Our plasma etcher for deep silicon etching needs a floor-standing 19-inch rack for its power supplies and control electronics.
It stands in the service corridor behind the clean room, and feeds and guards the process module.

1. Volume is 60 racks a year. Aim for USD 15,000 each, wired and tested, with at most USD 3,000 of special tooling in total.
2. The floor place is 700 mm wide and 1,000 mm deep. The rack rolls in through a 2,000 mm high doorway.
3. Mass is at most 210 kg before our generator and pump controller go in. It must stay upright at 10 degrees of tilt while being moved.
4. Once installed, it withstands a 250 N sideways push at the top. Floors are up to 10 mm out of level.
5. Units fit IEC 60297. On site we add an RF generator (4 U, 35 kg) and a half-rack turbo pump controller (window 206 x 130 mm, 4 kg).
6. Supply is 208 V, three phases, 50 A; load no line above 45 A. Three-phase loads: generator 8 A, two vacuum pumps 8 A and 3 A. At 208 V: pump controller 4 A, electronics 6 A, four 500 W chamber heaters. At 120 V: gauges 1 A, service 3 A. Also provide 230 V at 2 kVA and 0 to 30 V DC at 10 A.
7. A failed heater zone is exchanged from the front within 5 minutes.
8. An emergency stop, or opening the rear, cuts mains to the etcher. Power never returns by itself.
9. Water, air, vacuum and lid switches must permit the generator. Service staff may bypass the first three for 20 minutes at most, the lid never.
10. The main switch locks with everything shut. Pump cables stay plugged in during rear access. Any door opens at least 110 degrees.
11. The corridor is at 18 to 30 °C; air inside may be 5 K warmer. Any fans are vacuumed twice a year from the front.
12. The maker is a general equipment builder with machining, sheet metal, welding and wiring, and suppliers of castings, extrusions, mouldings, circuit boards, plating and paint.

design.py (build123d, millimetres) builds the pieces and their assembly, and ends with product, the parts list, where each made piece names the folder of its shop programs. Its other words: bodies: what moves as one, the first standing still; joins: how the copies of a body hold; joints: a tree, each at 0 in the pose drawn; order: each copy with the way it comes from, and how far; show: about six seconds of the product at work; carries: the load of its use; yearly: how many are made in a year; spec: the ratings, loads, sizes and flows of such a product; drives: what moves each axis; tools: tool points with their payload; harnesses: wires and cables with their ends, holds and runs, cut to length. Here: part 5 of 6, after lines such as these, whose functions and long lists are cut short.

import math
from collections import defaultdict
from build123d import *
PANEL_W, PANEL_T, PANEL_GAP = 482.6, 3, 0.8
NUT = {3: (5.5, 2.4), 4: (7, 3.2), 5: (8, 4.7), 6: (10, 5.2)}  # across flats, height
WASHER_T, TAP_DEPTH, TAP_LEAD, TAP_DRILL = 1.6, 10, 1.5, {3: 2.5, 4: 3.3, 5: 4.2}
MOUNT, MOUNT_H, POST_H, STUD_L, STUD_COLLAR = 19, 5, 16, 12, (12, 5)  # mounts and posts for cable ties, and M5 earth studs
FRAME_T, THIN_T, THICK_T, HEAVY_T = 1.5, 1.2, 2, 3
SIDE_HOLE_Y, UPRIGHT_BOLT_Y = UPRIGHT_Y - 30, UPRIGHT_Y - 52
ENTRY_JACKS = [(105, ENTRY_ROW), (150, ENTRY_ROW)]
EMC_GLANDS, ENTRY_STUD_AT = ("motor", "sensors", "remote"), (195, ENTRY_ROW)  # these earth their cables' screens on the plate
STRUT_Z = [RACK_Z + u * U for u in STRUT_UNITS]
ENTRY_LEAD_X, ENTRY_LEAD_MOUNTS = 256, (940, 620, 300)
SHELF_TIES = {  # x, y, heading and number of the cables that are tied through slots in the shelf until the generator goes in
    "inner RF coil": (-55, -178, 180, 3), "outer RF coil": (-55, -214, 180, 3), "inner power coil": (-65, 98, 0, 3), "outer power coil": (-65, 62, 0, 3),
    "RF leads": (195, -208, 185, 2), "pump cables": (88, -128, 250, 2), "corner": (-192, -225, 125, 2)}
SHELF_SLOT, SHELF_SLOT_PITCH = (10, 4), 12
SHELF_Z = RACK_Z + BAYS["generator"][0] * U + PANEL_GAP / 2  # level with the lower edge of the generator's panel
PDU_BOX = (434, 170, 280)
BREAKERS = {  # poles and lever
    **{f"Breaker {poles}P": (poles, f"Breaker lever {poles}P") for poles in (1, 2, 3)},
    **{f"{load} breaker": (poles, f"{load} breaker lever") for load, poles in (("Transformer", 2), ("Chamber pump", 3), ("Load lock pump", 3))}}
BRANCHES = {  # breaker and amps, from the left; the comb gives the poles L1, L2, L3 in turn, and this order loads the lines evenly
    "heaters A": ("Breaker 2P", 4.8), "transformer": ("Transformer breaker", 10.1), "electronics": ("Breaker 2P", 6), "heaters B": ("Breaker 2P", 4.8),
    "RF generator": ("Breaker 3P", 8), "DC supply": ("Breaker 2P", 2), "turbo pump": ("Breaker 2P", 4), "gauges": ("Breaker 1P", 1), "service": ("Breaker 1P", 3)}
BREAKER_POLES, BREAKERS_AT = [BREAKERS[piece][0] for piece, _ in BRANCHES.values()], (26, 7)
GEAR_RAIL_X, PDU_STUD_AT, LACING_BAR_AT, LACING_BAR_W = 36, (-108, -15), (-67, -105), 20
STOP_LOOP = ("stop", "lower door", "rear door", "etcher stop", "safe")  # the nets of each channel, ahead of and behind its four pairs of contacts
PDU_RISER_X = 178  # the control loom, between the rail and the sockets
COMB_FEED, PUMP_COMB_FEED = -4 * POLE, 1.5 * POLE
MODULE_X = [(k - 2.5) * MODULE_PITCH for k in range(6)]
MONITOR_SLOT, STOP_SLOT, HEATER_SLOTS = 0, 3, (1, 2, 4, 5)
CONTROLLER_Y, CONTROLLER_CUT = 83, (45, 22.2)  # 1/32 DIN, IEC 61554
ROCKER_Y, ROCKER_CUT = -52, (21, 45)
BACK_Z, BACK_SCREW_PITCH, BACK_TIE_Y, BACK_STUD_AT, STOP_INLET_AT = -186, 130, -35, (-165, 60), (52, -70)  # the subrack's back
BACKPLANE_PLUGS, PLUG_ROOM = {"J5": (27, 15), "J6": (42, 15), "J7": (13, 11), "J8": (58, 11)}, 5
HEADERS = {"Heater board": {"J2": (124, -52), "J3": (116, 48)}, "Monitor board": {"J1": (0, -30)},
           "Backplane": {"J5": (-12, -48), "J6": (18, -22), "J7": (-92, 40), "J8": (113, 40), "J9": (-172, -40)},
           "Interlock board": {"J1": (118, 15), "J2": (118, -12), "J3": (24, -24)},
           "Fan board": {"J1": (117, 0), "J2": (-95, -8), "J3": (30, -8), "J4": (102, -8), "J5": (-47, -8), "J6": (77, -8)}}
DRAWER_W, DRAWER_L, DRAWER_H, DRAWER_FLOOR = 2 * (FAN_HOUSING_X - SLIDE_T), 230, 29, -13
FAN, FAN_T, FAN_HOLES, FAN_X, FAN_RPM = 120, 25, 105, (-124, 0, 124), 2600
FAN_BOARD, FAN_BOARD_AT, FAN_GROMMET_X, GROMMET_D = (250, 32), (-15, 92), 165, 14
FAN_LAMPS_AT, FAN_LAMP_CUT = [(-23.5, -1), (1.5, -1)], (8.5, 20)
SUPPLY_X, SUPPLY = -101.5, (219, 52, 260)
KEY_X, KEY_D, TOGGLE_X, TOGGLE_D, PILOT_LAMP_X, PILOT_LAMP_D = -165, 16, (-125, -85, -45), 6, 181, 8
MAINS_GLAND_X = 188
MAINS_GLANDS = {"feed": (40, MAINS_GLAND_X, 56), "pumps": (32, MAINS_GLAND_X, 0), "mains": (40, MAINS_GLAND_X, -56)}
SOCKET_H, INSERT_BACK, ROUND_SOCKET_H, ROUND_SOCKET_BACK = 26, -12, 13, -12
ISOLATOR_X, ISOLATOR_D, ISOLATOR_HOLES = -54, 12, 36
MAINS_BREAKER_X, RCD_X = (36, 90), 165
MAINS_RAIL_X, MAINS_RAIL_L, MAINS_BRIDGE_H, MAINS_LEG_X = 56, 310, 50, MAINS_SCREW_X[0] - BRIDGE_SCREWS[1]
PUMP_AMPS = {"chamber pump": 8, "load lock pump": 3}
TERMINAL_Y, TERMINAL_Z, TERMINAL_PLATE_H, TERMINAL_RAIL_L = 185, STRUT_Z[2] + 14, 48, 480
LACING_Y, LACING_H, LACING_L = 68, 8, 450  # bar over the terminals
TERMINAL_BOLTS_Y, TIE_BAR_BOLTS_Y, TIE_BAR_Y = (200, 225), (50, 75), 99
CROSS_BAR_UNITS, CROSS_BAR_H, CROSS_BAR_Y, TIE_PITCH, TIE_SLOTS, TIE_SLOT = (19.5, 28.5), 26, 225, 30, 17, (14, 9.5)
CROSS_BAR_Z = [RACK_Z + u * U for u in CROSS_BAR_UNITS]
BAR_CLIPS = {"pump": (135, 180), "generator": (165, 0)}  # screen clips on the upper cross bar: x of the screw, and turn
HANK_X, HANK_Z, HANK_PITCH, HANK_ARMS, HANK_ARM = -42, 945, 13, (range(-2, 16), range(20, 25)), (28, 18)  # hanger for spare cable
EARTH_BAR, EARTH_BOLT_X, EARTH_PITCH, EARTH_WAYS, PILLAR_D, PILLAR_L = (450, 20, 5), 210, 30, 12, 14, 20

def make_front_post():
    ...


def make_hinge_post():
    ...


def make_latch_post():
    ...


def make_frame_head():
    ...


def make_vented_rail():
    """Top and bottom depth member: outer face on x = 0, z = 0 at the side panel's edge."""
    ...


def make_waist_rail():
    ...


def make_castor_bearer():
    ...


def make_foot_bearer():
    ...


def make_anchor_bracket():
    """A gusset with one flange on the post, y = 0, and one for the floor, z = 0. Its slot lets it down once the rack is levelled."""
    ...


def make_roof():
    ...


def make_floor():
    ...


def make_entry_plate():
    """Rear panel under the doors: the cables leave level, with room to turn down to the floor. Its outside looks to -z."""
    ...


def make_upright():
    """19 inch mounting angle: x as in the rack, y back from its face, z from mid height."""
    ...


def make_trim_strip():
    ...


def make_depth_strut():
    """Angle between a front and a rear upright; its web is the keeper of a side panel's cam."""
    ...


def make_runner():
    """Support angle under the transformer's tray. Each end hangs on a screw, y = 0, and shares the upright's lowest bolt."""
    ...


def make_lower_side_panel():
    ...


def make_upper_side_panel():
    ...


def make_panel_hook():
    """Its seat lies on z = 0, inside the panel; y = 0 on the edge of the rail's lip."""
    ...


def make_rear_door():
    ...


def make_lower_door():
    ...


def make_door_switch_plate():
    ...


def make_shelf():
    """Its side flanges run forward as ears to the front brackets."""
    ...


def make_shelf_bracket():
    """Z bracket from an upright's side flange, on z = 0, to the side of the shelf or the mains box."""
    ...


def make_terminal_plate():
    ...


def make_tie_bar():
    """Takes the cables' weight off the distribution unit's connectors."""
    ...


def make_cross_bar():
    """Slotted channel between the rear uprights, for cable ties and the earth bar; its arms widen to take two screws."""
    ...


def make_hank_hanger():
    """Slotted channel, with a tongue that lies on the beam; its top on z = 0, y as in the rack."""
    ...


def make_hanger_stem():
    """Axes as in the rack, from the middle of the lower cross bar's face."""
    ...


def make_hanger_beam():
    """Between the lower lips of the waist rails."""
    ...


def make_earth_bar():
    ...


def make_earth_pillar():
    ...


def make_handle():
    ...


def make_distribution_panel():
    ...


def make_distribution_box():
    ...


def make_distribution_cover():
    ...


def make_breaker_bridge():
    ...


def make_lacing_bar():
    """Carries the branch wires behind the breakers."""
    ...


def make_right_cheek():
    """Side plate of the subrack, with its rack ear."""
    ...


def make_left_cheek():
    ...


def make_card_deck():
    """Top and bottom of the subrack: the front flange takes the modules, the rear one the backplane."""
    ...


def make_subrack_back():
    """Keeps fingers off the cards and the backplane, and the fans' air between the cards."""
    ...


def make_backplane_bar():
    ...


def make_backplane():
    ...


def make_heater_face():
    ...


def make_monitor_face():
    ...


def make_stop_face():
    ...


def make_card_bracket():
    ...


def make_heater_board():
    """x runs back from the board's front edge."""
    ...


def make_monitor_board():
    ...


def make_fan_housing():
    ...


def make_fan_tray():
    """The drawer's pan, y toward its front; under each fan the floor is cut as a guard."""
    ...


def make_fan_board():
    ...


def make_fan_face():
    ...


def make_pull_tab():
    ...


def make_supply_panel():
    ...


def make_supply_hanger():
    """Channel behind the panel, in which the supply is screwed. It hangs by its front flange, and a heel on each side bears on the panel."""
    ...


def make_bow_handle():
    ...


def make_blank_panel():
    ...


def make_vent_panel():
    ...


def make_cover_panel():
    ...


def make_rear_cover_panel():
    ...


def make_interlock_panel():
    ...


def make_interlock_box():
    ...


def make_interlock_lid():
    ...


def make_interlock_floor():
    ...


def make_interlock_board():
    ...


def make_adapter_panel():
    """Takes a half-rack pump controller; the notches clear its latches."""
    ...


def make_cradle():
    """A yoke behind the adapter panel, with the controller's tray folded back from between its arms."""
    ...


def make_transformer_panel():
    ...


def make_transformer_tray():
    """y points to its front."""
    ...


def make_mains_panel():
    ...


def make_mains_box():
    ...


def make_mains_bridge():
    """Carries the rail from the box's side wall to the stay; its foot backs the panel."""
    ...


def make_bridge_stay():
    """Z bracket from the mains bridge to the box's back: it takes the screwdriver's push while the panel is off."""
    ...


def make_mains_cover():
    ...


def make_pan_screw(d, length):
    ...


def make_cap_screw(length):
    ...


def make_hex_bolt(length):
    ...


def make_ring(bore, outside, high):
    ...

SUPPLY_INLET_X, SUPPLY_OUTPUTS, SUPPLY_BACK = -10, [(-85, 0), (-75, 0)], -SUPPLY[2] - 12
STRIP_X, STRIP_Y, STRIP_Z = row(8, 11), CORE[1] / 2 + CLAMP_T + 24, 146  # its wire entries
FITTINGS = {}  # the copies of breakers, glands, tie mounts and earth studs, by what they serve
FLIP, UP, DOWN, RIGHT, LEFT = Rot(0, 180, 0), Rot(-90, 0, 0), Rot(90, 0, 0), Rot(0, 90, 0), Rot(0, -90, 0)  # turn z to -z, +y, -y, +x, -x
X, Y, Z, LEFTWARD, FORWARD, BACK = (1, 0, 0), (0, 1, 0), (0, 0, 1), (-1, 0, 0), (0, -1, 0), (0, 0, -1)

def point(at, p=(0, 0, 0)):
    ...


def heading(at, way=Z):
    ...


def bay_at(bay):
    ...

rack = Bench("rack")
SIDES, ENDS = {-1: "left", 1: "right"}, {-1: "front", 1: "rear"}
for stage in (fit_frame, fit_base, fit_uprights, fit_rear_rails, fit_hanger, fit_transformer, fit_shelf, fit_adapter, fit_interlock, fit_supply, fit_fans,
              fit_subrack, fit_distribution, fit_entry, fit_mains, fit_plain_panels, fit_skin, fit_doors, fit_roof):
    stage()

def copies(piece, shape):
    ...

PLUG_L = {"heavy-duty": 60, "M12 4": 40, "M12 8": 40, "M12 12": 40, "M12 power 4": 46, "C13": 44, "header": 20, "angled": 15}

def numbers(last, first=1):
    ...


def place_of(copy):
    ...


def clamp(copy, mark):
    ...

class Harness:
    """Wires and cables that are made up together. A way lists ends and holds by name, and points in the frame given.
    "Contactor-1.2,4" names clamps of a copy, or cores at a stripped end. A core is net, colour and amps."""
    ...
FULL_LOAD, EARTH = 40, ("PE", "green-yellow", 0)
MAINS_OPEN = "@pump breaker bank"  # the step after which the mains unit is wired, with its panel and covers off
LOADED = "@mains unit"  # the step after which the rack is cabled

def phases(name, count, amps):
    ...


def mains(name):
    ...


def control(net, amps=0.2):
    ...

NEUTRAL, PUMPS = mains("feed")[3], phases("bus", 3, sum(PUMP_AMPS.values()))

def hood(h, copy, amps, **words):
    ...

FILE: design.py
def wire_mains():
    frame, x = bay_at("mains"), MAINS_GLAND_X
    box_pe, pump_pe, site_pe = (-place_of(f"Main earth terminal-{k}").position.X for k in (2, 3, 4))

    def tail(name, gland):
        h = Harness(name, MAINS_OPEN, frame)
        return h, h.strip("tail", (*MAINS_GLANDS[gland][1:], -111), Z), h.gland(gland)

    def riser_tie(h, x, d):
        """The cable leans over the bar toward its hood."""
        web = Pos(x, TIE_BAR_Y, STRUT_Z[2]) * Rot(15, 0, 0)
        return h.tie("Tie bar-1", point(web, (0, d / 2 + 2.5, 0)), heading(web), after=LOADED)

    h, *way = tail("Site cable", "mains")
    h.link("tail.1,2,3,4", "Isolator-1.1,3,5,7", 16, mains("site"), (x, -56, -86), (ISOLATOR_X, -56, -86), (ISOLATOR_X, 66, -86), (ISOLATOR_X, 66, -25))
    h.link("tail.5", "Main earth terminal-4.b", 16, [EARTH], (x, -56, -73), (site_pe, -55, -76), (site_pe, -55, -37))
    h.frame = Location()
    h.lay(*way, (-200, 122, 1025), (-238, 112, 900), h.mount("site post", 22.5, after=LOADED), (-250, 135, 480), (-205, 155, 310), (-162, 255, 206),
          *h.leave("site", after=LOADED))
    h.cable("5x16 cable", 22.5, [*mains("site"), EARTH], "tail", "site outside")

    h, *way = tail("Feed cable", "feed")
    h.link("tail.1,2,3,4", "Leakage breaker-1.1,3,5,7", 16, mains("feed"), (x, 56, -102), (RCD_X, 74.5, -66), (RCD_X, 74.5, -25))
    h.link("tail.5", "Main earth terminal-4.a", 16, [EARTH], (x, 56, -89), (130, 70, -89), (site_pe, 70, -89), (site_pe, 56, -37))
    h.frame = Location()
    h.lay(*way, (-190, 118, 1235), (-193, 112, 1350), (-195, 120, 1470), riser_tie(h, -195, 22.5), (-189, 72, 1612), hood(h, "Feed inlet insert-1", 70, mm2=16, after=LOADED))
    h.cable("5x16 cable", 22.5, [*mains("feed"), EARTH], "tail", "Feed inlet insert-1")

    h, *way = tail("Pump feed cable", "pumps")
    comb = sum(MAINS_BREAKER_X) / 2 + PUMP_COMB_FEED
    h.link("tail.1,2,3", "Pump busbar-1.1,2,3", 10, PUMPS, (x, 0, -86), (comb, 0, -86), (comb, 48.5, -86))
    h.link("tail.4", "Main earth terminal-3.a", 10, [EARTH], (x, 0, -88), (150, -16, -88), (pump_pe, -16, -88), (pump_pe, 54, -88), (pump_pe, 54, -37))
    h.frame = Location()
    h.lay(*way, (-168, 120, 1150), (-140, 90, 1260), (-135, 118, 1470), riser_tie(h, -135, 17.5), (-135, 71, 1612), hood(h, "Pump outlet insert-1", 40, after=LOADED))
    h.cable("4x10 cable", 17.5, [*PUMPS, EARTH], "tail", "Pump outlet insert-1")

    h = Harness("Mains unit wires", MAINS_OPEN, frame)
    h.link("Isolator-1.2,4,6,8", "Leakage breaker-1.2,4,6,8", 16, mains("isolated"), (ISOLATOR_X, -73, -25), (RCD_X, -73, -25))
    h.link("Main earth terminal-2.a", h.ring("Earth bolt-2", 6, X), 10, [EARTH], (box_pe, 54, -37), (box_pe, 54, -110), (box_pe, -60, -112), (-140, -60, -119))

    lanes = ((box_pe, -57, -10, [(-142, 50, -45), (-155, 58, -100), (-175, 38, -75)]), (pump_pe, -64, -44, [(-142, 18, -78), (-160, -15, -108), (-175, -38, -70)]))
    for k, ((pump, amps), breaker, (pe, y, z, loop)) in enumerate(zip(PUMP_AMPS.items(), MAINS_BREAKER_X, lanes), 1):
        h = Harness(f"{pump.capitalize()} socket wires", MAINS_OPEN, frame)
        lines, earth, socket = (h.clamps(spec)[0] for spec in (FITTINGS[f"{pump} breaker"] + ".2,4,6", f"Main earth terminal-{k + 1}.b", f"Pump socket insert-{k}.1,2,3,PE"))
        fork, tie = h.hold(h.at((-45, y, z)), heading(frame, LEFTWARD)), h.mount(f"loop {k}", 9, Y)
        h.dress(lines, (breaker, -57, -25), (breaker - 30, y, z), fork)
        h.dress(earth, (pe, -57, -37), (pe - 14, y, z), fork)
        h.dress(fork, (MAINS_LEG_X - MOUNT_H - 4.5, y, z), tie)
        h.lay(tie, *loop, socket, cover="sleeve")  # service loop: the panel comes off and hangs aside
        h.wires += [[net, source, f"{socket}.{pin}", f"2.5 mm2 {colour} flex", load] for (net, colour, load), source, pin
                    in zip([*phases(pump, 3, amps), EARTH], [*(f"{lines}.{mark}" for mark in "246"), f"{earth}.b"], ("1", "2", "3", "PE"))]


BRANCH_CORES = {branch: phases(branch, BREAKERS[piece][0], amps) for branch, (piece, amps) in BRANCHES.items()}
SECONDARY, OUTPUT_230V = [("secondary L", "brown", 8.7), ("230V N", "blue", 8.7)], [("230V L", "grey", 8.7), ("230V N", "blue", 8.7)]
OUTGOING = [NEUTRAL, *(core for cores in BRANCH_CORES.values() for core in cores)]
RAIL = dict(zip(OUTGOING, [*(f"Terminal-{k}" for k in range(2, 18)), "Fuse terminal-1", "Fuse terminal-2"]))  # each core's terminal
RAIL |= {SECONDARY[0]: "Terminal-18", OUTPUT_230V[0]: "Secondary fuse terminal-1"}
BRANCH_WAYS = 9  # used on each outlet


def wire_distribution():
    frame = bay_at("distribution")
    h = Harness("Distribution power wires", "Lacing bar-1", frame)
    first_pe, second_pe, feed_pe, neutral, second_pole, third_pole, *fuses = (clamp(*spec.split("."))[0].X for spec in (
        "Earth terminal-11.a", "Earth terminal-12.a", "Main earth terminal-1.a", "Neutral terminal-1.a", "Contactor-1.3", "Contactor-1.5", "Fuse holder-1.a", "Fuse holder-2.a"))
    h.link("Feed inlet insert-1.1,2,3", "Contactor-1.1,3,5", 16, mains("feed"), (-183, -35, -190), (-84, 0, -200), (-84, 73, -221), (second_pole, 73, -221))
    h.link("Feed inlet insert-1.4", "Neutral terminal-1.b", 16, [NEUTRAL], (-191, -46, -240), (-196, -52, -192), (neutral, -55, -192), (neutral, -55, -255))
    h.link("Feed inlet insert-1.PE", "Main earth terminal-1.b", 16, [EARTH], (-185, -56, -204), (feed_pe, -55, -204), (feed_pe, -55, -255))
    h.link("Contactor-1.2,4,6", "Comb busbar-1.1,2,3", 16, phases("bus", 3, FULL_LOAD - PUMPS[0][2]), (second_pole, -73, -221), (second_pole, -73, -160), (-46, 55.5, -125))
    h.link("Contactor-1.2b,4b,6b", "Pump outlet insert-1.1,2,3", 10, PUMPS, (second_pole, -73, -237), (-100, -73, -225), (-133, -35, -225))
    h.link("Earth terminal-12.b", "Pump outlet insert-1.PE", 10, [EARTH], (second_pe, -58, -255), (-135, -56, -241))
    h.link("Earth terminal-11.b", h.ring(FITTINGS["distribution stud"], 5, (0, -1, 0), (0, 0, THIN_T)), 4, [EARTH], (first_pe, -46, -255), (-108, -46, -275))
    h.link("Neutral terminal-1.a", "Branch outlet insert-1.1", 2.5, [NEUTRAL], (neutral, 58, -255), (-129, 52, -250))
    h.link("Earth terminal-11.a", "Branch outlet insert-1.PE", 2.5, [EARTH], (first_pe, 45, -255), (-109, 45, -252), (-112, 18, -250), (-135, 20, -250))
    h.link("Earth terminal-12.a", "Branch outlet insert-2.PE", 2.5, [EARTH], (second_pe, 50, -255), (-103, 45, -240), (-112, 8, -243), (-185, 20, -248))

    sources = [FITTINGS[f"{branch} breaker"] + f".{mark}" for branch, poles in zip(BRANCHES, BREAKER_POLES) for mark in "246"[:poles]]
    y, z = LACING_BAR_AT[0] + THICK_T, LACING_BAR_AT[1]
    h = Harness("Branch loom", "Lacing bar-1", frame)
    ties = [h.tie("Lacing bar-1", (x, y + r, z), LEFTWARD) for x, r in ((110, 5), (0, 7), (-86, 7.5))]
    h.lace([(180, y + 5, z), *ties, (-160, y + 9.5, z), (-160, 38, z), (-160, 38, -205)], 12,
           [(core, 2.5, source, f"Branch outlet insert-{k // BRANCH_WAYS + 1}.{k % BRANCH_WAYS + 1}") for k, (core, source) in enumerate(zip(OUTGOING[1:], sources), 1)])

    h = Harness("Control loom", "@distribution front", frame)
    h.link("Contactor-1.3b", "Fuse holder-2.a", 2.5, [("feed L2", "black", 0.6)], (second_pole, 64, -237), (fuses[1], 64, -247))
    h.link("Contactor-1.5b", "Fuse holder-1.a", 2.5, [("feed L3", "grey", 0.6)], (third_pole, 58, -237), (fuses[0], 58, -247))
    plus, zero, relay, contactor, start = "Potential block-3.", "Potential block-4.", "Safety relay-1.", "Contactor-1.", "Start button housing-1."
    out, loop = "Control power socket-1.", []
    for channel, source, there, back, sink in (("A", "S11", 1, 2, "S12"), ("B", "S21", 4, 3, "S22")):
        chain = [relay + source, *(f"Stop loop socket-{k}.{pin}" for k in range(1, len(STOP_LOOP)) for pin in (there, back)), relay + sink]
        loop += [(f"{net} {channel}", 0.1, first, last) for net, first, last in zip(STOP_LOOP, chain[::2], chain[1::2])]
    ties = [h.mount(f"back {k}", 8, along) for k, along in enumerate((X, X, *[LEFTWARD] * 3), 1)]
    z = THIN_T + MOUNT_H + 4 - PDU_BOX[2]
    h.lace([(-75, -72, z), *ties[:2], (PDU_RISER_X, -72, z), (PDU_RISER_X, 72, z), *ties[2:], (-105, 72, z), (-105, 72, -160), (-208, 56, -150),
            h.mount("wall 1", 6, Z), (-208, 56, -48), (-208, -40, -48)], 8, [
        (("control L1", "black", 0.6), 1, "Fuse holder-1.b", "Control supply-1.L1"),
        (("control L2", "black", 0.6), 1, "Fuse holder-2.b", "Control supply-1.L2"),
        (EARTH, 1, "Earth terminal-13.b", "Control supply-1.PE"),
        (("PE>0V", *EARTH[1:]), 1, "Earth terminal-13.a", "Control supply-1.-2"),
        *[(control(net, amps), 0.75, first, last) for net, amps, first, last in (
            ("+24V", 4, "Control supply-1.+", plus + "1"), ("0V", 4, "Control supply-1.-", zero + "1"),
            ("+24V", 0.1, plus + "5", relay + "A1"), ("0V", 0.1, zero + "5", relay + "A2"),
            ("+24V", 0.3, plus + "6", relay + "13"), ("+24V", 0.1, plus + "7", relay + "23"), ("+24V", 1.2, plus + "8", relay + "33"),
            *loop,
            ("reset", 0.1, relay + "S33", contactor + "21"), ("dropped", 0.1, contactor + "22", start + "13"), ("start", 0.1, start + "14", relay + "S34"),
            ("run", 0.3, relay + "14", contactor + "A1"), ("+24V enabled", 1.2, relay + "34", contactor + "14"),
            ("+24V", 0.1, plus + "3", relay + "41"), ("stopped", 0.1, relay + "42", start + "X1"),
            ("0V", 0.2, zero + "6", contactor + "A2"), ("0V", 0.1, zero + "2", start + "X2"),
            ("+24V", 0.1, plus + "2", "Supply lamp-1.X1"), ("0V", 0.1, zero + "3", "Supply lamp-1.X2"),
            ("safe", 0.1, relay + "24", "Supply lamp-2.X1"), ("0V", 0.1, zero + "4", "Supply lamp-2.X2"),
            ("+24V", 2, plus + "4", out + "1"), ("+24V safe", 1.2, contactor + "13", out + "4"), ("0V", 3.2, zero + "8", out + "3"))]])


def round_plug(h, copy, by, **words):
    return h.plug(copy, by, (0, 0, ROUND_SOCKET_H), **words)


def wire_rail_feeds():
    top = TERMINAL_Z + LACING_Y
    h, cores = Harness("Branch cables", LOADED), [*OUTGOING[:BRANCH_WAYS], EARTH, *OUTGOING[BRANCH_WAYS:], EARTH]
    tie, tail = h.tie("Terminal plate-1", (45, TERMINAL_Y + 1, top + 20), LEFTWARD), h.strip("tail", (10, TERMINAL_Y + 1, top + 20), LEFTWARD)
    h.lay(hood(h, "Branch outlet insert-1", 16), (-85, 62, 1700), (40, 76, 1685), (114, 132, 1662), tie, tail)
    h.lay(hood(h, "Branch outlet insert-2", 16), (-130, 80, 1722), (40, 82, 1708), (136, 132, 1680), tie)
    for k in (0, 1):
        h.cable("10x2.5 grey cable", 14.4, cores[10 * k:10 * k + 10], f"Branch outlet insert-{k + 1}", "tail." + ",".join(numbers(10 * k + 10, 10 * k + 1)))
    h.lace([tail, (-170, TERMINAL_Y + 1, top + 20)], 12, [
        *[(core, 2.5, f"tail.{k}", RAIL.get(core, f"Earth terminal-{k // 10}") + ".a") for k, core in enumerate(cores, 1)],
        (SECONDARY[0], 1.5, "Terminal-18.a", "Secondary fuse terminal-1.a"), (SECONDARY[1], 1.5, "Terminal-19.a", "Terminal-1.a")])

    h, cores = Harness("Control power cable", LOADED), [control("+24V", 2), control("0V", 3.2), control("+24V safe", 1.2)]
    y = TERMINAL_Y + THICK_T + 3.55
    tail = h.strip("tail", (165, y, top), LEFTWARD)
    h.lay(round_plug(h, "Control power socket-1", "M12 power 4"), (228, 70, 1700), (264, 165, 1652), h.tie("Terminal plate-1", (200, y, top), LEFTWARD), tail)
    h.cable("3x1.5 cable", 7.1, cores, "Control power socket-1.1,3,4", tail)
    h.lace([tail, (-30, y, top)], 8, [
        *[(core, 1.5, f"tail.{k}", to) for k, (core, to) in enumerate(zip(cores, ("Potential block-1.1", "Potential block-2.1", "Control fuse terminal-1.a")), 1)],
        *[(control("+24V", 1), 0.75, f"Potential block-1.{k}", f"Control fuse terminal-{k}.a") for k in (2, 3, 4)],
        *[(control("0V"), 0.75, f"Relay socket-{k - 1}.A2" if k > 1 else "Potential block-2.2", f"Relay socket-{k}.A3") for k in range(1, 7)]])

    Harness("Lid relay wires", LOADED).lace([(230, 260, top - 5), (85, 260, top - 5)], 8, [
        (control("0V", 0.1), 0.75, "Potential block-2.3", "Lid relay-1.A2"),
        (control("lid reset", 0.1), 0.75, "Lid relay-1.S33", "Relay socket-1.21"), (control("permit dropped", 0.1), 0.75, "Relay socket-1.22", "Lid relay-1.S34")])


def stop_cores(before, behind):
    """Two channels, each out to a pair of contacts and back."""
    return [(net, colour, 0.1) for net, colour in ((f"{before} A", "brown"), (f"{behind} A", "white"), (f"{behind} B", "blue"), (f"{before} B", "black"))]


def wire_stop_loop():
    h = Harness("Stop button wires", "@subrack back", bay_at("subrack") * Pos(MODULE_X[STOP_SLOT], 0))
    h.link("Stop loop inlet-1", "Stop contacts-1.11,12,22,21", 0.5, stop_cores(*STOP_LOOP[:2]), (12, -45, -145), (6, 45, -140), (0, 45, -105), free=True, cover="sleeve")
    kind, d = "4x0.5 yellow cable", 5.7

    def loop_cable(h, number, *way, **words):
        plug = round_plug(h, f"Stop loop socket-{number}", "M12 4", keyed="labels", **words)
        h.lay(plug, *way)
        h.cable(kind, d, stop_cores(*STOP_LOOP[number - 1:number + 1]), plug, way[-1])

    def tie(h, x):
        return h.tie("Tie bar-1", (x, TIE_BAR_Y + d / 2, STRUT_Z[2]), BACK)

    def switch(h, name):
        return h.plug(FITTINGS[f"{name} switch"], "mould", (9, 0, 15), X, Y)

    h = Harness("Stop button cable", LOADED)
    loop_cable(h, 1, (178, 62, 1600), tie(h, 165), (135, 60, 1420), (75, -30, 1355), round_plug(h, "Stop loop inlet-1", "M12 4"))
    h = Harness("Lower door switch cable", LOADED)
    loop_cable(h, 2, (198, 62, 1618), tie(h, 195), (188, 160, 1290), bar_tie(h, 0, 169, d), (165, 245, 925), (158, 335, 886), switch(h, "lower door"))
    h = Harness("Door switch cable", LOADED)
    loop_cable(h, 3, (214, 58, 1645), tie(h, 225), (224, 160, 1484), bar_tie(h, 1, 222, d), (205, 255, 1345), (172, 345, 1326), switch(h, "rear door"))
    h = Harness("Etcher stop cable", LOADED)
    loop_cable(h, 4, (232, 70, 1668), h.mount("stop top post", d), h.mount("stop high post", d), *down_the_side(h, "stop", d),
               (190, 148, 290), (152, 245, 188), *h.leave("stop"), fitted_in_place=True)

    h, cores = Harness("Lid switch cable", LOADED), stop_cores("lid", "lid shut")
    tie = bar_tie(h, 1, 228, d)
    tail = h.strip("tail", h.at(tie) + (0, 0, 24), Z)
    h.link(tail, "Lid relay-1.S11,S12,S22,S21", 0.5, cores, h.at(tail) + (0, 0, 18), (219, 274.5, 1485))
    h.lay(tail, tie, (245, 186, 1329), h.mount("lid high post", d), *down_the_side(h, "lid", d), (195, 165, 290), (165, 245, 188), *h.leave("lid"))
    h.cable(kind, d, cores, tail, "lid outside")


ON_SHELF = SHELF_Z + 7


def abreast(h, name, d, aside):
    """One of several cables that are tied to a post, so many diameters aside."""
    at = place_of(FITTINGS[name])
    return h.tie(FITTINGS[name], point(at, (0, aside * d, POST_H + d / 2)), heading(at, X))


def shelf_web(name, aside):
    x, y, angle, _ = SHELF_TIES[name]
    return Pos(x, y, SHELF_Z) * Rot(0, 0, angle) * Pos(0, aside * SHELF_SLOT_PITCH)


def shelf_tie(h, name, d, aside):
    """Round a web between two slots in the shelf, so many pitches aside."""
    return h.tie("Shelf-1", point(shelf_web(name, aside), (0, 0, d / 2)), heading(shelf_web(name, aside), X))


def coil(h, name, d, radii, sense, rest=315):
    """Spare length on the shelf: three turns, from the outside inward, tied side by side; sense 1 is anticlockwise."""
    way = []
    for angle in range(0, 360 * (len(radii) - 1) + rest + 1, 45):
        r, a, aside = radii[angle // 360], math.radians(angle), sense * (angle // 360 - 1)
        spot = point(shelf_web(name, aside), (r * math.sin(a), sense * r * (1 - math.cos(a)), d))
        way.append([round(v) for v in spot] if angle % 360 else shelf_tie(h, name, d, aside))
    return way


def hank(h, d, first, step, radii, sense, rest=90):
    """Spare length, tied turn by turn on the hanger's webs from the first one; sense 1 passes over them toward +x."""
    way, top = [], HANK_Z + d / 2
    for angle in range(135, 360 * (len(radii) - 1) + rest + 1, 45):
        r, a = radii[angle // 360], math.radians(angle)
        spot = (round(HANK_X + sense * r * math.sin(a)), round(HANK_PITCH * (first + step * (angle / 360 - 1))), round(top - 1.1 * r * (1 - math.cos(a))))
        way.append(spot if angle % 360 else h.tie("Hank hanger-1", spot, (sense, 0, 0)))
    return way


def down_the_side(h, name, d):
    return h.mount(f"{name} post", d), h.mount(f"{name} mount", d)


def backplane_plug(h, ref, d, along=BACK, **words):
    """An angled plug and the tie or clip under it, in the order of a cable that runs along the way given."""
    way = [h.header("Backplane-1", ref, BACK, exit=list(BACK), **words), h.screen_clip("sensor", d) if ref == "J8" else h.mount(f"{ref} mount", d, along)]
    pins, out, _ = h.spots[ref]
    h.spots[ref] = (pins + out * PLUG_L["angled"], Vector(BACK), BACKPLANE_PLUGS[ref][1] / 2)
    return way if along == BACK else way[::-1]


def bar_tie(h, level, x, d):
    return h.tie(f"Cross bar-{level + 1}", (x, CROSS_BAR_Y - d / 2, CROSS_BAR_Z[level]), BACK)


def moulded(h, copy):
    return h.plug(copy, "mould", (0, 0, 0), BACK)


class RailLoom(Harness):
    """Cables whose cores are laced together under the terminal rail."""

    def __init__(self, name):
        super().__init__(name, LOADED)
        self.tails = []

    def add(self, name, kind, d, cores, x, *way, far=None):
        """A cable that goes down to the upper cross bar, to a tie at x or to the screen clip so named; each core comes with its clamp."""
        hold = self.screen_clip(x, d) if x in BAR_CLIPS else bar_tie(self, 1, x, d)
        self.lay(self.strip(name, self.at(hold) + (0, 0, 30), Z), hold, *way, *([self.clamps(far)[0]] if far else []))
        self.cable(kind, d, [core for core, _ in cores], name, far or way[-1])
        self.tails += [(core, kind.split()[0].split("x")[1], f"{name}.{k}", to) for k, (core, to) in enumerate(cores, 1)]


def outgoing(cores, earth):
    return [*[(core, RAIL.get(core, "Terminal-1") + ".b") for core in cores], (EARTH, f"Earth terminal-{earth}.b")]


def contacts(*relays):
    return [((f"K{relay}/{pin}", colour, 0.3), f"Relay socket-{relay}.{pin}") for relay in relays for pin, colour in ((11, "brown"), (14, "green"))]


LOOM_Y, LOOM_Z = 212, TERMINAL_Z - 75


def supply(number, amps, net="+24V"):
    """24 V from a fuse on the rail, and its return."""
    return [(control(net, amps), f"Control fuse terminal-{number}.b"), (control("0V", amps), f"Potential block-2.{number + 4}")]


INTERLOCKS = ("water", "air", "vacuum", "lid")
COIL_CORES = [(net, "violet", 0.1 if net == "pump on" else 0.03) for net in ("generator on", "pump on", "valve 1", "valve 2", "valve 3", "valve 4")]
ETCHER_CORES = [control("+24V"), control("0V"), *[(net, "grey", 0.02) for net in INTERLOCKS], *[(f"open {net}", *rest) for net, *rest in COIL_CORES[2:]]]
PERMIT = COIL_CORES[1]
GENERATOR_LINES = ("RF on", "RF made", "set point", "forward power", "reflected power", "DC bias", "RF common")
PUMP_LINES = ("pump start", "at speed", "pump common")
REMOTE = [*[((net, "violet", 0.01), f"Signal terminal-{k}") for k, net in enumerate(GENERATOR_LINES + PUMP_LINES, 1)], *[(EARTH, f"Screen terminal-{k}") for k in (1, 2)]]
HEATER_FEED = BRANCH_CORES["heaters A"] + BRANCH_CORES["heaters B"]
HEATER_CORES = [(f"heater {k}{end}", colour, 2.4) for k in range(1, 5) for end, colour in (("a", "brown"), ("b", "black"))]
MONITOR_CORES = [control("+24V", 0.02), control("0V", 0.02), ("gauge", "yellow", 0.001), ("gauge common", "green", 0.001)]
SENSOR_CORES = [*[(f"sensor {k}{end}", colour, 0.001) for k in range(1, 5) for end, colour in (("a", "red"), ("b", "white"))], *MONITOR_CORES[2:],
                PERMIT, *[(f"limit {k}", "grey", 0.02) for k in range(1, 5)]]


def remote_lines(nets, screen):
    return [(core, f"{terminal}.b") for core, terminal in REMOTE if core[0] in nets or terminal == f"Screen terminal-{screen}"]


def wire_rf_leads():
    for number, (mount, aside, radii, rest) in enumerate((("inner RF coil", -0.5, (100, 94, 86), 225), ("outer RF coil", 0.5, (120, 114, 124), 180)), 1):
        h = Harness(f"RF lead {number}", LOADED)
        first, last = moulded(h, f"RF floor plug-{number}"), moulded(h, f"RF plug-{number}")
        h.lay(first, (ENTRY_JACKS[number - 1][0] + 30, 150, 255), (255, -60, 382), (262, -160, 457), shelf_tie(h, "RF leads", 10.3, aside),
              *coil(h, mount, 10.3, radii, -1, rest), last)
        h.cables.append({"kind": "RG-213 coax", "d": 10.3, "from": first, "to": last})


def wire_power_cables():
    h = RailLoom("Power cables")
    h.add("heaters", "5x1.5 cable", 9, outgoing(HEATER_FEED, 2), -45, (-42, 150, 1320), (-18, -90, 1305), *backplane_plug(h, "J5", 9, Z))
    h.add("DC supply", "3x1.5 cable", 7, outgoing(BRANCH_CORES["DC supply"], 8), -75, (-80, 180, 1290), (-100, 50, 1185),
          h.plug("Supply case-1", "C13", (SUPPLY_INLET_X, 0, -SUPPLY[2]), BACK))
    h.add("pump controller", "3x1.5 flex cable", 7, outgoing(BRANCH_CORES["turbo pump"], 5), -135, bar_tie(h, 0, -75, 7),
          (-125, 160, 955), (-175, 60, 930), (-170, 12, 820), *hank(h, 7, 0, -1, (125, 90, 65, 80), -1, 180), (60, -70, 770), (113, -190, 770),
          abreast(h, "cradle post", 7, 0.5), (96, -358, 814), (88, -380, 785), (76, -325, 730), (66, -147, 602), (92, -90, 507), shelf_tie(h, "pump cables", 7, -0.5),
          (48, -206, 490), (-40, -254, 476), (-130, -260, ON_SHELF), shelf_tie(h, "corner", 7, -0.5), (-215, -120, 482), (-190, 80, 507), moulded(h, "Power plug-2"))
    h.add("generator", "4x2.5 cable", 10, outgoing(BRANCH_CORES["RF generator"], 6), -165, bar_tie(h, 0, -105, 10),
          (-130, 222, 750), (-175, 200, 527), (-155, 92, 479), *coil(h, "outer power coil", 10, (122, 112, 108), 1),
          *coil(h, "inner power coil", 10, (102, 92, 88), 1, 270), (-135, 80, 497), moulded(h, "Power plug-1"))
    h.add("secondary", "3x1.5 cable", 7, [*zip([*SECONDARY, EARTH], ("Terminal-18.b", "Terminal-19.b", "Earth terminal-7.b"))], -195,
          h.mount("secondary high post", 7), *down_the_side(h, "secondary", 7),
          (-218, 170, 330), (-185, 70, 240), h.mount("tray 2", 7, X), (-50, 50, 255), (5, 8, 338), far="Transformer strip-1.S1,S2,SE")
    h.add("primary", "3x2.5 cable", 8.5, outgoing(BRANCH_CORES["transformer"], 3), -225, h.mount("primary high post", 8.5), *down_the_side(h, "primary", 8.5),
          (-224, 150, 340), (-205, 68, 260), h.mount("tray 1", 8.5, X), (-95, 45, 275), (-40, 3, 343), far="Transformer strip-1.P1,P2,PE")
    h.lace([(20, LOOM_Y, LOOM_Z), (-235, LOOM_Y, LOOM_Z)], 12, h.tails)


def wire_control_cables():
    h = RailLoom("Control cables")
    h.add("fans", "2x0.5 flex cable", 5, supply(3, 0.6), 45, (48, 212, 1250), (70, 170, 1105), (135, 80, 1125), (160, 20, 1220), (FAN_GROMMET_X, -50, 1240),
          h.hold(point(place_of("Cable grip-1")), FORWARD, by="Cable grip-1"), (151, -155, 1237), h.header("Fan board-1", "J1", X))
    h.add("subrack", "3x0.5 cable", 5, [*supply(4, 0.6), (PERMIT, "Relay socket-2.A1")], 75, (55, 170, 1345), (-70, -110, 1325), *backplane_plug(h, "J7", 5, Z))
    h.add("pump controller", "6x0.25 screened flex cable", 6, contacts(2) + remote_lines(PUMP_LINES, 2), "pump", bar_tie(h, 0, 105, 6),
          (135, 175, 955), (145, 95, 925), (110, 72, 800), *hank(h, 6, 5, -1, (150, 120, 70, 85, 110), 1, 45), (100, -70, 820), (116, -200, 782),
          abreast(h, "cradle post", 6, -0.5), (99, -360, 821), (96, -388, 785), (84, -330, 725), (74, -152, 602), (98, -94, 507), shelf_tie(h, "pump cables", 6, 0.5),
          (55, -210, 490), (-40, -262, 476), (-130, -266, ON_SHELF), shelf_tie(h, "corner", 6, 0.5), (-216, -140, ON_SHELF), (-195, 60, 492), moulded(h, "Pump control plug-1"))
    ask, (allowed, contact) = contacts(1)
    h.add("generator", "10x0.25 screened flex cable", 7.3, [ask, (("RF permit", "green", 0.3), "Lid relay-1.14"), *remote_lines(GENERATOR_LINES, 1)], "generator",
          bar_tie(h, 0, 135, 7.3), (180, 195, 780), (195, 120, 572), (150, 80, 484), (90, 75, 480), (20, 60, 486), (-16, 12, 480), moulded(h, "Control plug-1"))
    h.tails += [(allowed, 0.75, contact, "Lid relay-1.13"), (control("+24V", 0.1), 0.75, "Potential block-1.5", "Lid relay-1.A1")]
    enable = h.clamps("Lid relay-1.33,34")[0]
    coils = [f"{enable}.33", *[f"Relay socket-{k}.A1" for k in range(2, 7)]]
    h.add("interlock", "8x0.25 cable", 6, [*supply(2, 0.4), *zip(COIL_CORES, coils)], 195, bar_tie(h, 0, 162, 6),
          (165, 170, 958), (165, 0, 955), round_plug(h, "Coil socket-1", "M12 8"))
    h.tails.append((("generator enabled", "violet", 0.03), 0.75, f"{enable}.34", "Relay socket-1.A1"))
    x, y, z, over = 248, LOOM_Y - 14, LOOM_Z + 8, h.at(enable) + (0, 0, 20)
    h.lace([(-25, y, z), (x, y, z), (x, y, over.Z), over, enable], 8, h.tails)

def wire_etcher_cables():
    """They leave by the entry plate; their plugs have screw terminals, and go on once the cable is through its gland."""
    h = RailLoom("Gauge supply cable")
    h.add("gauges", "4x2.5 grey cable", 12, outgoing([*BRANCH_CORES["gauges"], *BRANCH_CORES["service"], NEUTRAL], 1), 15, bar_tie(h, 0, 45, 12),
          (62, 214, 930), (104, 208, 800), *hank(h, 12, 15, -1, (150, 160, 130, 90, 150), 1, 45), (165, 165, 740),
          h.mount("gauges mount", 12), (160, 180, 335), (0, 215, 250), *h.leave("gauges"))
    h.lace([(20, LOOM_Y + 18, LOOM_Z + 4), (-235, LOOM_Y + 18, LOOM_Z + 4)], 12, h.tails)

    h = RailLoom("Electronics supply cable")
    h.add("electronics", "5x2.5 grey cable", 12, outgoing([*BRANCH_CORES["electronics"], *OUTPUT_230V], 4), -105, bar_tie(h, 0, -45, 12),
          (-105, 228, 910), (-210, 248, 760), *hank(h, 12, 20, 1, (180, 195, 180, 150, 105, 165), -1),
          (-185, 322, 500), (-160, 290, 370), (-118, 255, 265), *h.leave("electronics"))
    h.lace([(20, LOOM_Y + 18, LOOM_Z - 8), (-235, LOOM_Y + 18, LOOM_Z - 8)], 12, h.tails)

    h, ((fused, fuse), zero) = RailLoom("Valve cable"), supply(1, 1.2, "+24V safe")
    h.add("valves", "10x0.75 cable", 12, [zero, (control("+24V gas", 1.2), "Lid relay-1.24"), *contacts(3, 4, 5, 6)], 105, bar_tie(h, 0, 75, 12),
          (100, 180, 945), (135, 145, 880), (140, 140, 760), *hank(h, 12, 10, -1, (180, 185, 150, 85, 170), 1, 45), (175, 98, 720), h.mount("valves mount", 12),
          (165, 135, 320), (40, 210, 235), *h.leave("valves"))
    h.lace([(-25, LOOM_Y + 4, LOOM_Z + 16), (235, LOOM_Y + 4, LOOM_Z + 16)], 8, [*h.tails, (fused, 0.75, fuse, "Lid relay-1.23")])

    h, first = Harness("DC output cable", LOADED), "Supply case-1.+,-"
    h.lay(h.clamps(first)[0], (-205, -10, 1145), (-250, 45, 960), *down_the_side(h, "DC", 8), (-180, 95, 345), (-60, 180, 215), *h.leave("DC"))
    h.cable("2x2.5 cable", 8, [("DC+", "red", 10), ("DC-", "black", 10)], first, "DC outside")

    h = Harness("Heater loom", LOADED)
    plug, tie = backplane_plug(h, "J6", 12, fitted_in_place=True)
    tail, lug = h.strip("tail", h.at(tie) + (0, 0, 24), Z), h.ring(FITTINGS["heaters stud"], 5, BACK, (0, 0, THIN_T))
    h.link(tail, plug, 1.5, HEATER_CORES)
    h.link("tail.9", lug, 1.5, [EARTH], h.at(tail) + (0, 0, 22), h.at(tail) + (21, 0, 22), h.at(tail) + (21, -4, 0), h.at(lug) + (0, 2, -36))
    h.lay(tail, tie, (-25, -105, 1305), (-215, 35, 1315), h.mount("heaters high post", 12),
          h.mount("left rail 2", 12), (-254, 75, 890), *down_the_side(h, "heaters", 12), (-180, 120, 335), (-100, 200, 210), *h.leave("heaters"))
    h.cable("9x1.5 cable", 12, [*HEATER_CORES, EARTH], tail, "heaters outside")

    h = Harness("Sensor loom", LOADED)
    h.lay(*backplane_plug(h, "J8", 8.6, fitted_in_place=True), (138, -120, 1310), (235, 10, 1305), h.mount("sensors high post", 8.6),
          h.mount("right rail 2", 8.6), (256, 50, 890), *down_the_side(h, "sensors", 8.6), (175, 70, 335), (55, 190, 205), *h.leave("sensors"))
    h.cable("15x0.25 screened grey cable", 8.6, SENSOR_CORES, "J8", "sensors outside")

    h = Harness("Interlock loom", LOADED)
    h.lay(round_plug(h, "Etcher socket-1", "M12 12", fitted_in_place=True), (210, -50, 965), (250, 55, 890),
          *down_the_side(h, "interlock", 8), (185, 92, 335), (95, 195, 200), *h.leave("interlock"))
    h.cable("10x0.25 grey cable", 8, ETCHER_CORES, "Etcher socket-1", "interlock outside")

    h, y, z = Harness("Remote cable", LOADED), 240, TERMINAL_Z + 85
    tail = h.strip("tail", (222, y, z), LEFTWARD)
    h.lay(tail, (274, 246, z - 50), h.mount("remote top post", 8), h.mount("remote high post", 8), *down_the_side(h, "remote", 8),
          (190, 232, 320), (138, 262, 195), *h.leave("remote"))
    h.cable("12x0.25 screened grey cable", 8, [core for core, _ in REMOTE], tail, "remote outside")
    h.lace([tail, (130, y, z)], 8, [(core, 0.25, f"tail.{k}", f"{terminal}.a") for k, (core, terminal) in enumerate(REMOTE, 1)])

    h = Harness("Motor cable", LOADED)
    plug = h.plug("Motor plug-1", "M23", (0, 0, 0), BACK, drawn="Motor plug-1", fitted_in_place=True)
    post = h.mount("motor post", 8.6, heading(place_of(FITTINGS["motor post"]), LEFTWARD))
    h.lay(plug, (142, -225, 545), (100, -390, 745), (92, -404, 795), (94, -358, 832), (112, -275, 826), post, (165, -95, 735), (232, 10, 590),
          h.mount("motor mount", 8.6), (185, 55, 345), (80, 190, 240), *h.leave("motor"))
    h.cable("6x0.75 screened flex cable", 8.6, [*phases("motor", 3, 5), *[(f"winding sensor {end}", "white", 0.001) for end in "ab"], EARTH], plug, "motor outside")


def wire_earth():
    h, low, seat = Harness("Main earth lead", MAINS_OPEN), CROSS_BAR_Z[0] - 32, (0, 0, STUD_COLLAR[1])

    def lead(x, mm2, far):
        """Starts a lead under the earth bar's screw at x."""
        lug = h.ring("Earth bar-1", 5, BACK, (-x, 0, EARTH_BAR[2]), after=LOADED)
        h.wires.append(["PE", f"{lug}.1", far if "." in far else f"{far}.1", f"{mm2} mm2 green-yellow flex"])
        return lug, (x, CROSS_BAR_Y + 30, low)

    far = h.ring(FITTINGS["mains earth nut"], 6, X, (0, 0, NUT[6][1]))
    h.dress(*lead(165, 10, far), (245, CROSS_BAR_Y + 30, low), (245, CROSS_BAR_Y + 30, low + 55), h.at(far) + (60, 0, 0), far)
    h = Harness("Earth leads", LOADED)
    far = h.ring(FITTINGS["frame stud"], 5, Y, seat)
    h.dress(*lead(-105, 10, far), (-140, 286, low), (-276, 286, low), far)
    far = h.clamps("Earth terminal-10.b")[0]
    h.dress(*lead(-75, 10, f"{far}.b"), (-135, UPRIGHT_BOLT_Y, low), (-270, UPRIGHT_BOLT_Y, low), h.mount("upright 2", 6, Z),
            (-273.5, UPRIGHT_BOLT_Y, 1175), (-260.5, 275, 1215), h.mount("rail earth post", 6, Z), (-260.5, 275, 1420), (-224, 211, 1500), far)
    far, tie = h.ring(FITTINGS["lower door stud"], 5, BACK, seat, after="@lower door"), h.mount("upright 1", 4, BACK)
    h.dress(*lead(-45, 4, far), (-130, 328, low), (-230, 328, low - 25), (-270, UPRIGHT_BOLT_Y, 930), tie)
    h.lay(tie, (-250, 318, 700), (-218, 365, 575), (-215, 408, 690), far)
    far, ties = h.ring(FITTINGS["entry stud"], 5, Z, (0, 0, PANEL_T)), [h.mount(f"entry lead {k}", 4) for k in (1, 2, 3)]
    h.dress(*lead(45, 4, far), (95, 315, low), (ENTRY_LEAD_X, 315, low), (ENTRY_LEAD_X, 351, low - 15), *ties,
            (ENTRY_LEAD_X, 351, 270), (ENTRY_STUD_AT[0], 351, 265), h.at(far) + (0, -2, 30), far)
    far = h.ring("Earth bolt-1", 6, Z)
    h.dress(*lead(75, 4, far), (110, 275, low), (261, 275, low), h.mount("tray earth post", 4), (261, 275, 750), (221, 215, 510), h.mount("tray earth mount", 4),
            (221, 215, 385), (206, 60, 275), (206, 0, 241), h.mount("tray side 1", 4, FORWARD), h.mount("tray side 2", 4, FORWARD),
            (206, -315, 241), (195, -330, 275), (190, -356, 275), far)
    for side, name in SIDES.items():
        tie = h.mount(f"{name} rail 1", 8, FORWARD)
        for level, x, way in (("lower", 150 if side < 0 else 120, ((side * 255, 20, 880), (side * 250, -70, 818))),
                              ("upper", 180 if side < 0 else 150, ((side * 255, 0, 950), (side * 265, -40, 1050)))):
            far = h.ring(FITTINGS[f"{level} {name} stud"], 5, Y if level == "lower" else BACK, seat, after=f"@{level} {name} panel")
            h.dress(*lead(side * (x - 15), 4, far), (side * x, 225, low), (side * x, 325 - x, low), (side * 274, 160, 915), tie)
            h.lay(tie, *way, far)

    h = Harness("Subrack earth lead", LOADED)
    h.link("Earth terminal-9.b", h.ring(FITTINGS["subrack stud"], 5, Z, (0, 0, THIN_T)), 4, [EARTH],
           (-216, 210, 1512), (-261, 150, 1512), (-261, 90, 1512), (-261.5, 0, STRUT_Z[2]), h.mount("subrack earth post", 4, FORWARD),
           (-261.5, -110, STRUT_Z[2]), (BACK_STUD_AT[0], -140, STRUT_Z[2]), (BACK_STUD_AT[0], -169, 1520))
    h = Harness("Door earth lead", LOADED)
    near, tie, far = h.clamps("Earth terminal-9.a")[0], h.mount("upright 3", 4), h.ring(FITTINGS["rear door stud"], 5, BACK, seat, after="@rear door")
    h.dress(near, (-216, 210.5, 1630), (-230, 262, 1660), (-273.5, UPRIGHT_BOLT_Y, 1660), tie)
    h.lay(tie, (-250, 318, 1440), (-218, 365, 1305), (-215, 408, 1430), far)
    h.wires.append(["PE", f"{near}.a", f"{far}.1", "4 mm2 green-yellow flex"])
    h = Harness("Roof earth lead", LOADED)
    h.link("Earth terminal-10.a", h.ring(FITTINGS["roof stud"], 5, LEFTWARD, seat, after="@roof"), 4, [("PE", "green-yellow flex", 0)],
           (-230, 195, 1670), (-245, 160, 1730), (-250, 215, 1775), (-235, 280, 1788), free=True)


def wire_fans():
    h = Harness("Fan drawer wires", "@fan drawer front", bay_at("fans") * Pos(0, DRAWER_FLOOR + THIN_T, -DRAWER_L / 2) * UP)
    plus, zero, over = ("+24V fans", "red", 0.2), ("0V", "black", 0.2), 24

    def header(ref):
        x, y = HEADERS["Fan board"][ref]
        return h.header("Fan board-1", ref, Z, keyed="labels"), FAN_BOARD_AT[0] + x, FAN_BOARD_AT[1] + y

    for number, middle in enumerate(FAN_X, 1):
        fan, (plug, x, y) = h.plug(f"Fan case-{number}", "lead", (0, FAN / 2, 8), Y, pitch=2), header(f"J{number + 1}")
        h.link(fan, plug, 0.25, [plus, zero, (f"alarm {number}", "yellow", 0.01)], (middle, 68, FAN_T - 8), (middle, 74, over), (x, y, over))
    for number, ((lamp, _), back) in enumerate(zip(FAN_LAMPS_AT, (zero, ("fan failed", "yellow", 0.02))), 1):
        plug, x, y = header(f"J{number + 4}")
        h.link(plug, f"Fan lamp-{number}.X1,X2", 0.25, [plus, back], (x, y, over), (x, 70, over), (x, 70, 8), (x, -70, 8), (lamp, -70, 16))


def wire_units():
    for number, slot in enumerate(HEATER_SLOTS, 1):
        h, board = Harness(f"Heater module {number} wires", f"Heater switch-{number}", bay_at("subrack") * Pos(MODULE_X[slot], 0)), f"Heater board-{number}"
        h.link(f"Heater switch-{number}.1,3,4,2", h.header(board, "J2", LEFTWARD), 1, [(net, "black", 2.4) for net in ("L1", "L2", "ON2", "ON1")],
               (0, ROCKER_Y, -74), (-25, ROCKER_Y, -90))
        h.link(f"Temperature controller-{number}", h.header(board, "J3", Y), 0.25,
               [control("+24V"), control("0V"), *[(net, "grey", 0.02) for net in ("RTD1", "RTD2", "DRIVE", "RETURN")]], *[(x, CONTROLLER_Y - 6, -118.5) for x in (0, -25)])

    h = Harness("Monitor lead", "@backplane", bay_at("subrack") * Pos(MODULE_X[MONITOR_SLOT], 0))
    h.link(h.header("Backplane-1", "J9", Z), h.header("Monitor board-1", "J1", Z), 0.25, MONITOR_CORES,
           (0, 10, -135), (0, -80, -115), (0, -75, -75), free=True, cover="sleeve")

    h = Harness("Neutral link", "Transformer strip-1", place_of("Transformer strip-1"))
    h.link("Transformer strip-1.N", "Transformer strip-1.E", 1.5, [("230V N>PE", *EARTH[1:])], *[(x, STRIP_Y + 20, STRIP_Z) for x in STRIP_X[-3::2]])

    h = Harness("Interlock unit wires", "@interlock floor", place_of("Interlock board-1"))
    coils, etcher, panel = (h.header("Interlock board-1", ref, out) for ref, out in (("J1", X), ("J2", X), ("J3", FORWARD)))
    h.link(coils, "Coil socket-1", 0.25, [*ETCHER_CORES[:2], *COIL_CORES], (165, 15, 5), (165, 38, 12))
    h.link(etcher, "Etcher socket-1", 0.25, ETCHER_CORES, (195, -12, 5), (195, 30, 12))
    h.link("J3.9,10", "Pilot lamp-1.X1,X2", 0.25, [control("healthy", 0.03), control("0V")], (24, -49, 5), (PILOT_LAMP_X, -49, 12))
    tags = [("+24V", "Key switch-1.1"), ("key", "Key switch-1.2"),
            *[(net, f"Toggle switch-{k}.{tag}") for k in (1, 2, 3) for net, tag in (("bypass", 2), (f"{INTERLOCKS[k - 1]} bypass", 1))]]
    h.lace([panel, (24, -49, 5), (-150, -49, 5)], 5, [(control(net, 0.05), 0.25, f"J3.{pin}", tag) for pin, (net, tag) in enumerate(tags, 1)])


for stage in (wire_mains, wire_distribution, wire_rail_feeds, wire_stop_loop, wire_rf_leads, wire_power_cables,
              wire_control_cables, wire_etcher_cables, wire_earth, wire_fans, wire_units):
    stage()

if __name__ == "__main__":
    assembly = Compound(children=[
        *copies("Front post", make_front_post()),  # Front post
        *copies("Hinge post", make_hinge_post()),  # Hinge post
        *copies("Latch post", make_latch_post()),  # Latch post
        *copies("Frame head", make_frame_head()),  # Frame head
        *copies("Waist rail", make_waist_rail()),  # Waist rail
        *copies("Castor bearer", make_castor_bearer()),  # Castor bearer
        *copies("Foot bearer", make_foot_bearer()),  # Foot bearer
        *copies("Vented rail", make_vented_rail()),  # Vented rail
        *copies("Roof", make_roof()),  # Roof
        *copies("Floor", make_floor()),  # Floor
        *copies("Lower side panel", make_lower_side_panel()),  # Lower side panel
        *copies("Upper side panel", make_upper_side_panel()),  # Upper side panel
        *copies("Panel hook", make_panel_hook()),  # Panel hook
        *copies("Rear door", make_rear_door()),  # Rear door
        *copies("Lower door", make_lower_door()),  # Lower door
        *copies("Anchor bracket", make_anchor_bracket()),  # Anchor bracket
        *copies("Shelf", make_shelf()),  # Shelf
        *copies("Cradle", make_cradle()),  # Cradle
        *copies("Entry plate", make_entry_plate()),  # Entry plate
        *copies("Depth strut", make_depth_strut()),  # Depth strut
        *copies("Runner", make_runner()),  # Runner
        *copies("Shelf bracket", make_shelf_bracket()),  # Shelf bracket
        *copies("Cross bar", make_cross_bar()),  # Cross bar
        *copies("Tie bar", make_tie_bar()),  # Tie bar
        *copies("Hank hanger", make_hank_hanger()),  # Hank hanger
        *copies("Hanger stem", make_hanger_stem()),  # Hanger stem
        *copies("Hanger beam", make_hanger_beam()),  # Hanger beam
        *copies("Card bracket", make_card_bracket()),  # Card bracket
        *copies("Supply hanger", make_supply_hanger()),  # Supply hanger
        *copies("Terminal plate", make_terminal_plate()),  # Terminal plate
        *copies("Distribution box", make_distribution_box()),  # Distribution box
        *copies("Distribution cover", make_distribution_cover()),  # Distribution cover
        *copies("Breaker bridge", make_breaker_bridge()),  # Breaker bridge
        *copies("Lacing bar", make_lacing_bar()),  # Lacing bar
        *copies("Card deck", make_card_deck()),  # Card deck
        *copies("Fan tray", make_fan_tray()),  # Fan tray
        *copies("Subrack back", make_subrack_back()),  # Subrack back
        *copies("Interlock box", make_interlock_box()),  # Interlock box
        *copies("Interlock lid", make_interlock_lid()),  # Interlock lid
        *copies("Interlock floor", make_interlock_floor()),  # Interlock floor
        *copies("Transformer tray", make_transformer_tray()),  # Transformer tray
        *copies("Mains box", make_mains_box()),  # Mains box
        *copies("Mains bridge", make_mains_bridge()),  # Mains bridge
        *copies("Bridge stay", make_bridge_stay()),  # Bridge stay
        *copies("Mains cover", make_mains_cover()),  # Mains cover
        *copies("Distribution panel", make_distribution_panel()),  # Distribution panel
        *copies("Left cheek", make_left_cheek()),  # Left cheek
        *copies("Right cheek", make_right_cheek()),  # Right cheek
        *copies("Heater face", make_heater_face()),  # Heater face
        *copies("Monitor face", make_monitor_face()),  # Monitor face
        *copies("Stop face", make_stop_face()),  # Stop face
        *copies("Fan housing", make_fan_housing()),  # Fan housing
        *copies("Fan face", make_fan_face()),  # Fan face
        *copies("Blank panel", make_blank_panel()),  # Blank panel
        *copies("Vent panel", make_vent_panel()),  # Vent panel
        *copies("Cover panel", make_cover_panel()),  # Cover panel
        *copies("Rear cover panel", make_rear_cover_panel()),  # Rear cover panel
        *copies("Adapter panel", make_adapter_panel()),  # Adapter panel
        *copies("Transformer panel", make_transformer_panel()),  # Transformer panel
        *copies("Mains panel", make_mains_panel()),  # Mains panel
        *copies("Door switch plate", make_door_switch_plate()),  # Door switch plate
        *copies("Upright", make_upright()),  # Upright
        *copies("Supply panel", make_supply_panel()),  # Supply panel
        *copies("Interlock panel", make_interlock_panel()),  # Interlock panel
        *copies("Trim strip", make_trim_strip()),  # Trim strip
        *copies("Handle", make_handle()),  # Handle
        *copies("Pull tab", make_pull_tab()),  # Pull tab
        *copies("Backplane bar", make_backplane_bar()),  # Backplane bar
        *copies("Bow handle", make_bow_handle()),  # Bow handle
        *copies("Earth bar", make_earth_bar()),  # Earth bar
        *copies("Earth pillar", make_earth_pillar()),  # Earth pillar
        *copies("Backplane", make_backplane()),  # Backplane
        *copies("Heater board", make_heater_board()),  # Heater board
        *copies("Monitor board", make_monitor_board()),  # Monitor board
        *copies("Interlock board", make_interlock_board()),  # Interlock board
        *copies("Fan board", make_fan_board()),  # Fan board
        *copies("Screw M2.5x5", make_pan_screw(2.5, 5)),  # Screw M2.5x5
        *copies("Screw M3x6", make_pan_screw(3, 6)),  # Screw M3x6
        *copies("Screw M3x8", make_pan_screw(3, 8)),  # Screw M3x8
        *copies("Screw M3x10", make_pan_screw(3, 10)),  # Screw M3x10
        *copies("Screw M4x6", make_pan_screw(4, 6)),  # Screw M4x6
        *copies("Screw M4x8", make_pan_screw(4, 8)),  # Screw M4x8
        *copies("Screw M4x12", make_pan_screw(4, 12)),  # Screw M4x12
        *copies("Screw M4x30", make_pan_screw(4, 30)),  # Screw M4x30
        *copies("Screw M5x10", make_pan_screw(5, 10)),  # Screw M5x10
        *copies("Screw M6x12", make_pan_screw(6, 12)),  # Screw M6x12
        *copies("Rack screw", make_pan_screw(6, 16)),  # Rack screw
        *copies("Rack washer", make_ring(6.4, 12, WASHER_T)),  # Rack washer
        *copies("Tapping screw", make_pan_screw(2.9, 6.5)),  # Tapping screw
        *copies("Handle screw", make_cap_screw(10)),  # Handle screw
        *copies("Slide screw", make_cap_screw(6)),  # Slide screw
        *copies("Bolt M6x12", make_hex_bolt(12)),  # Bolt M6x12
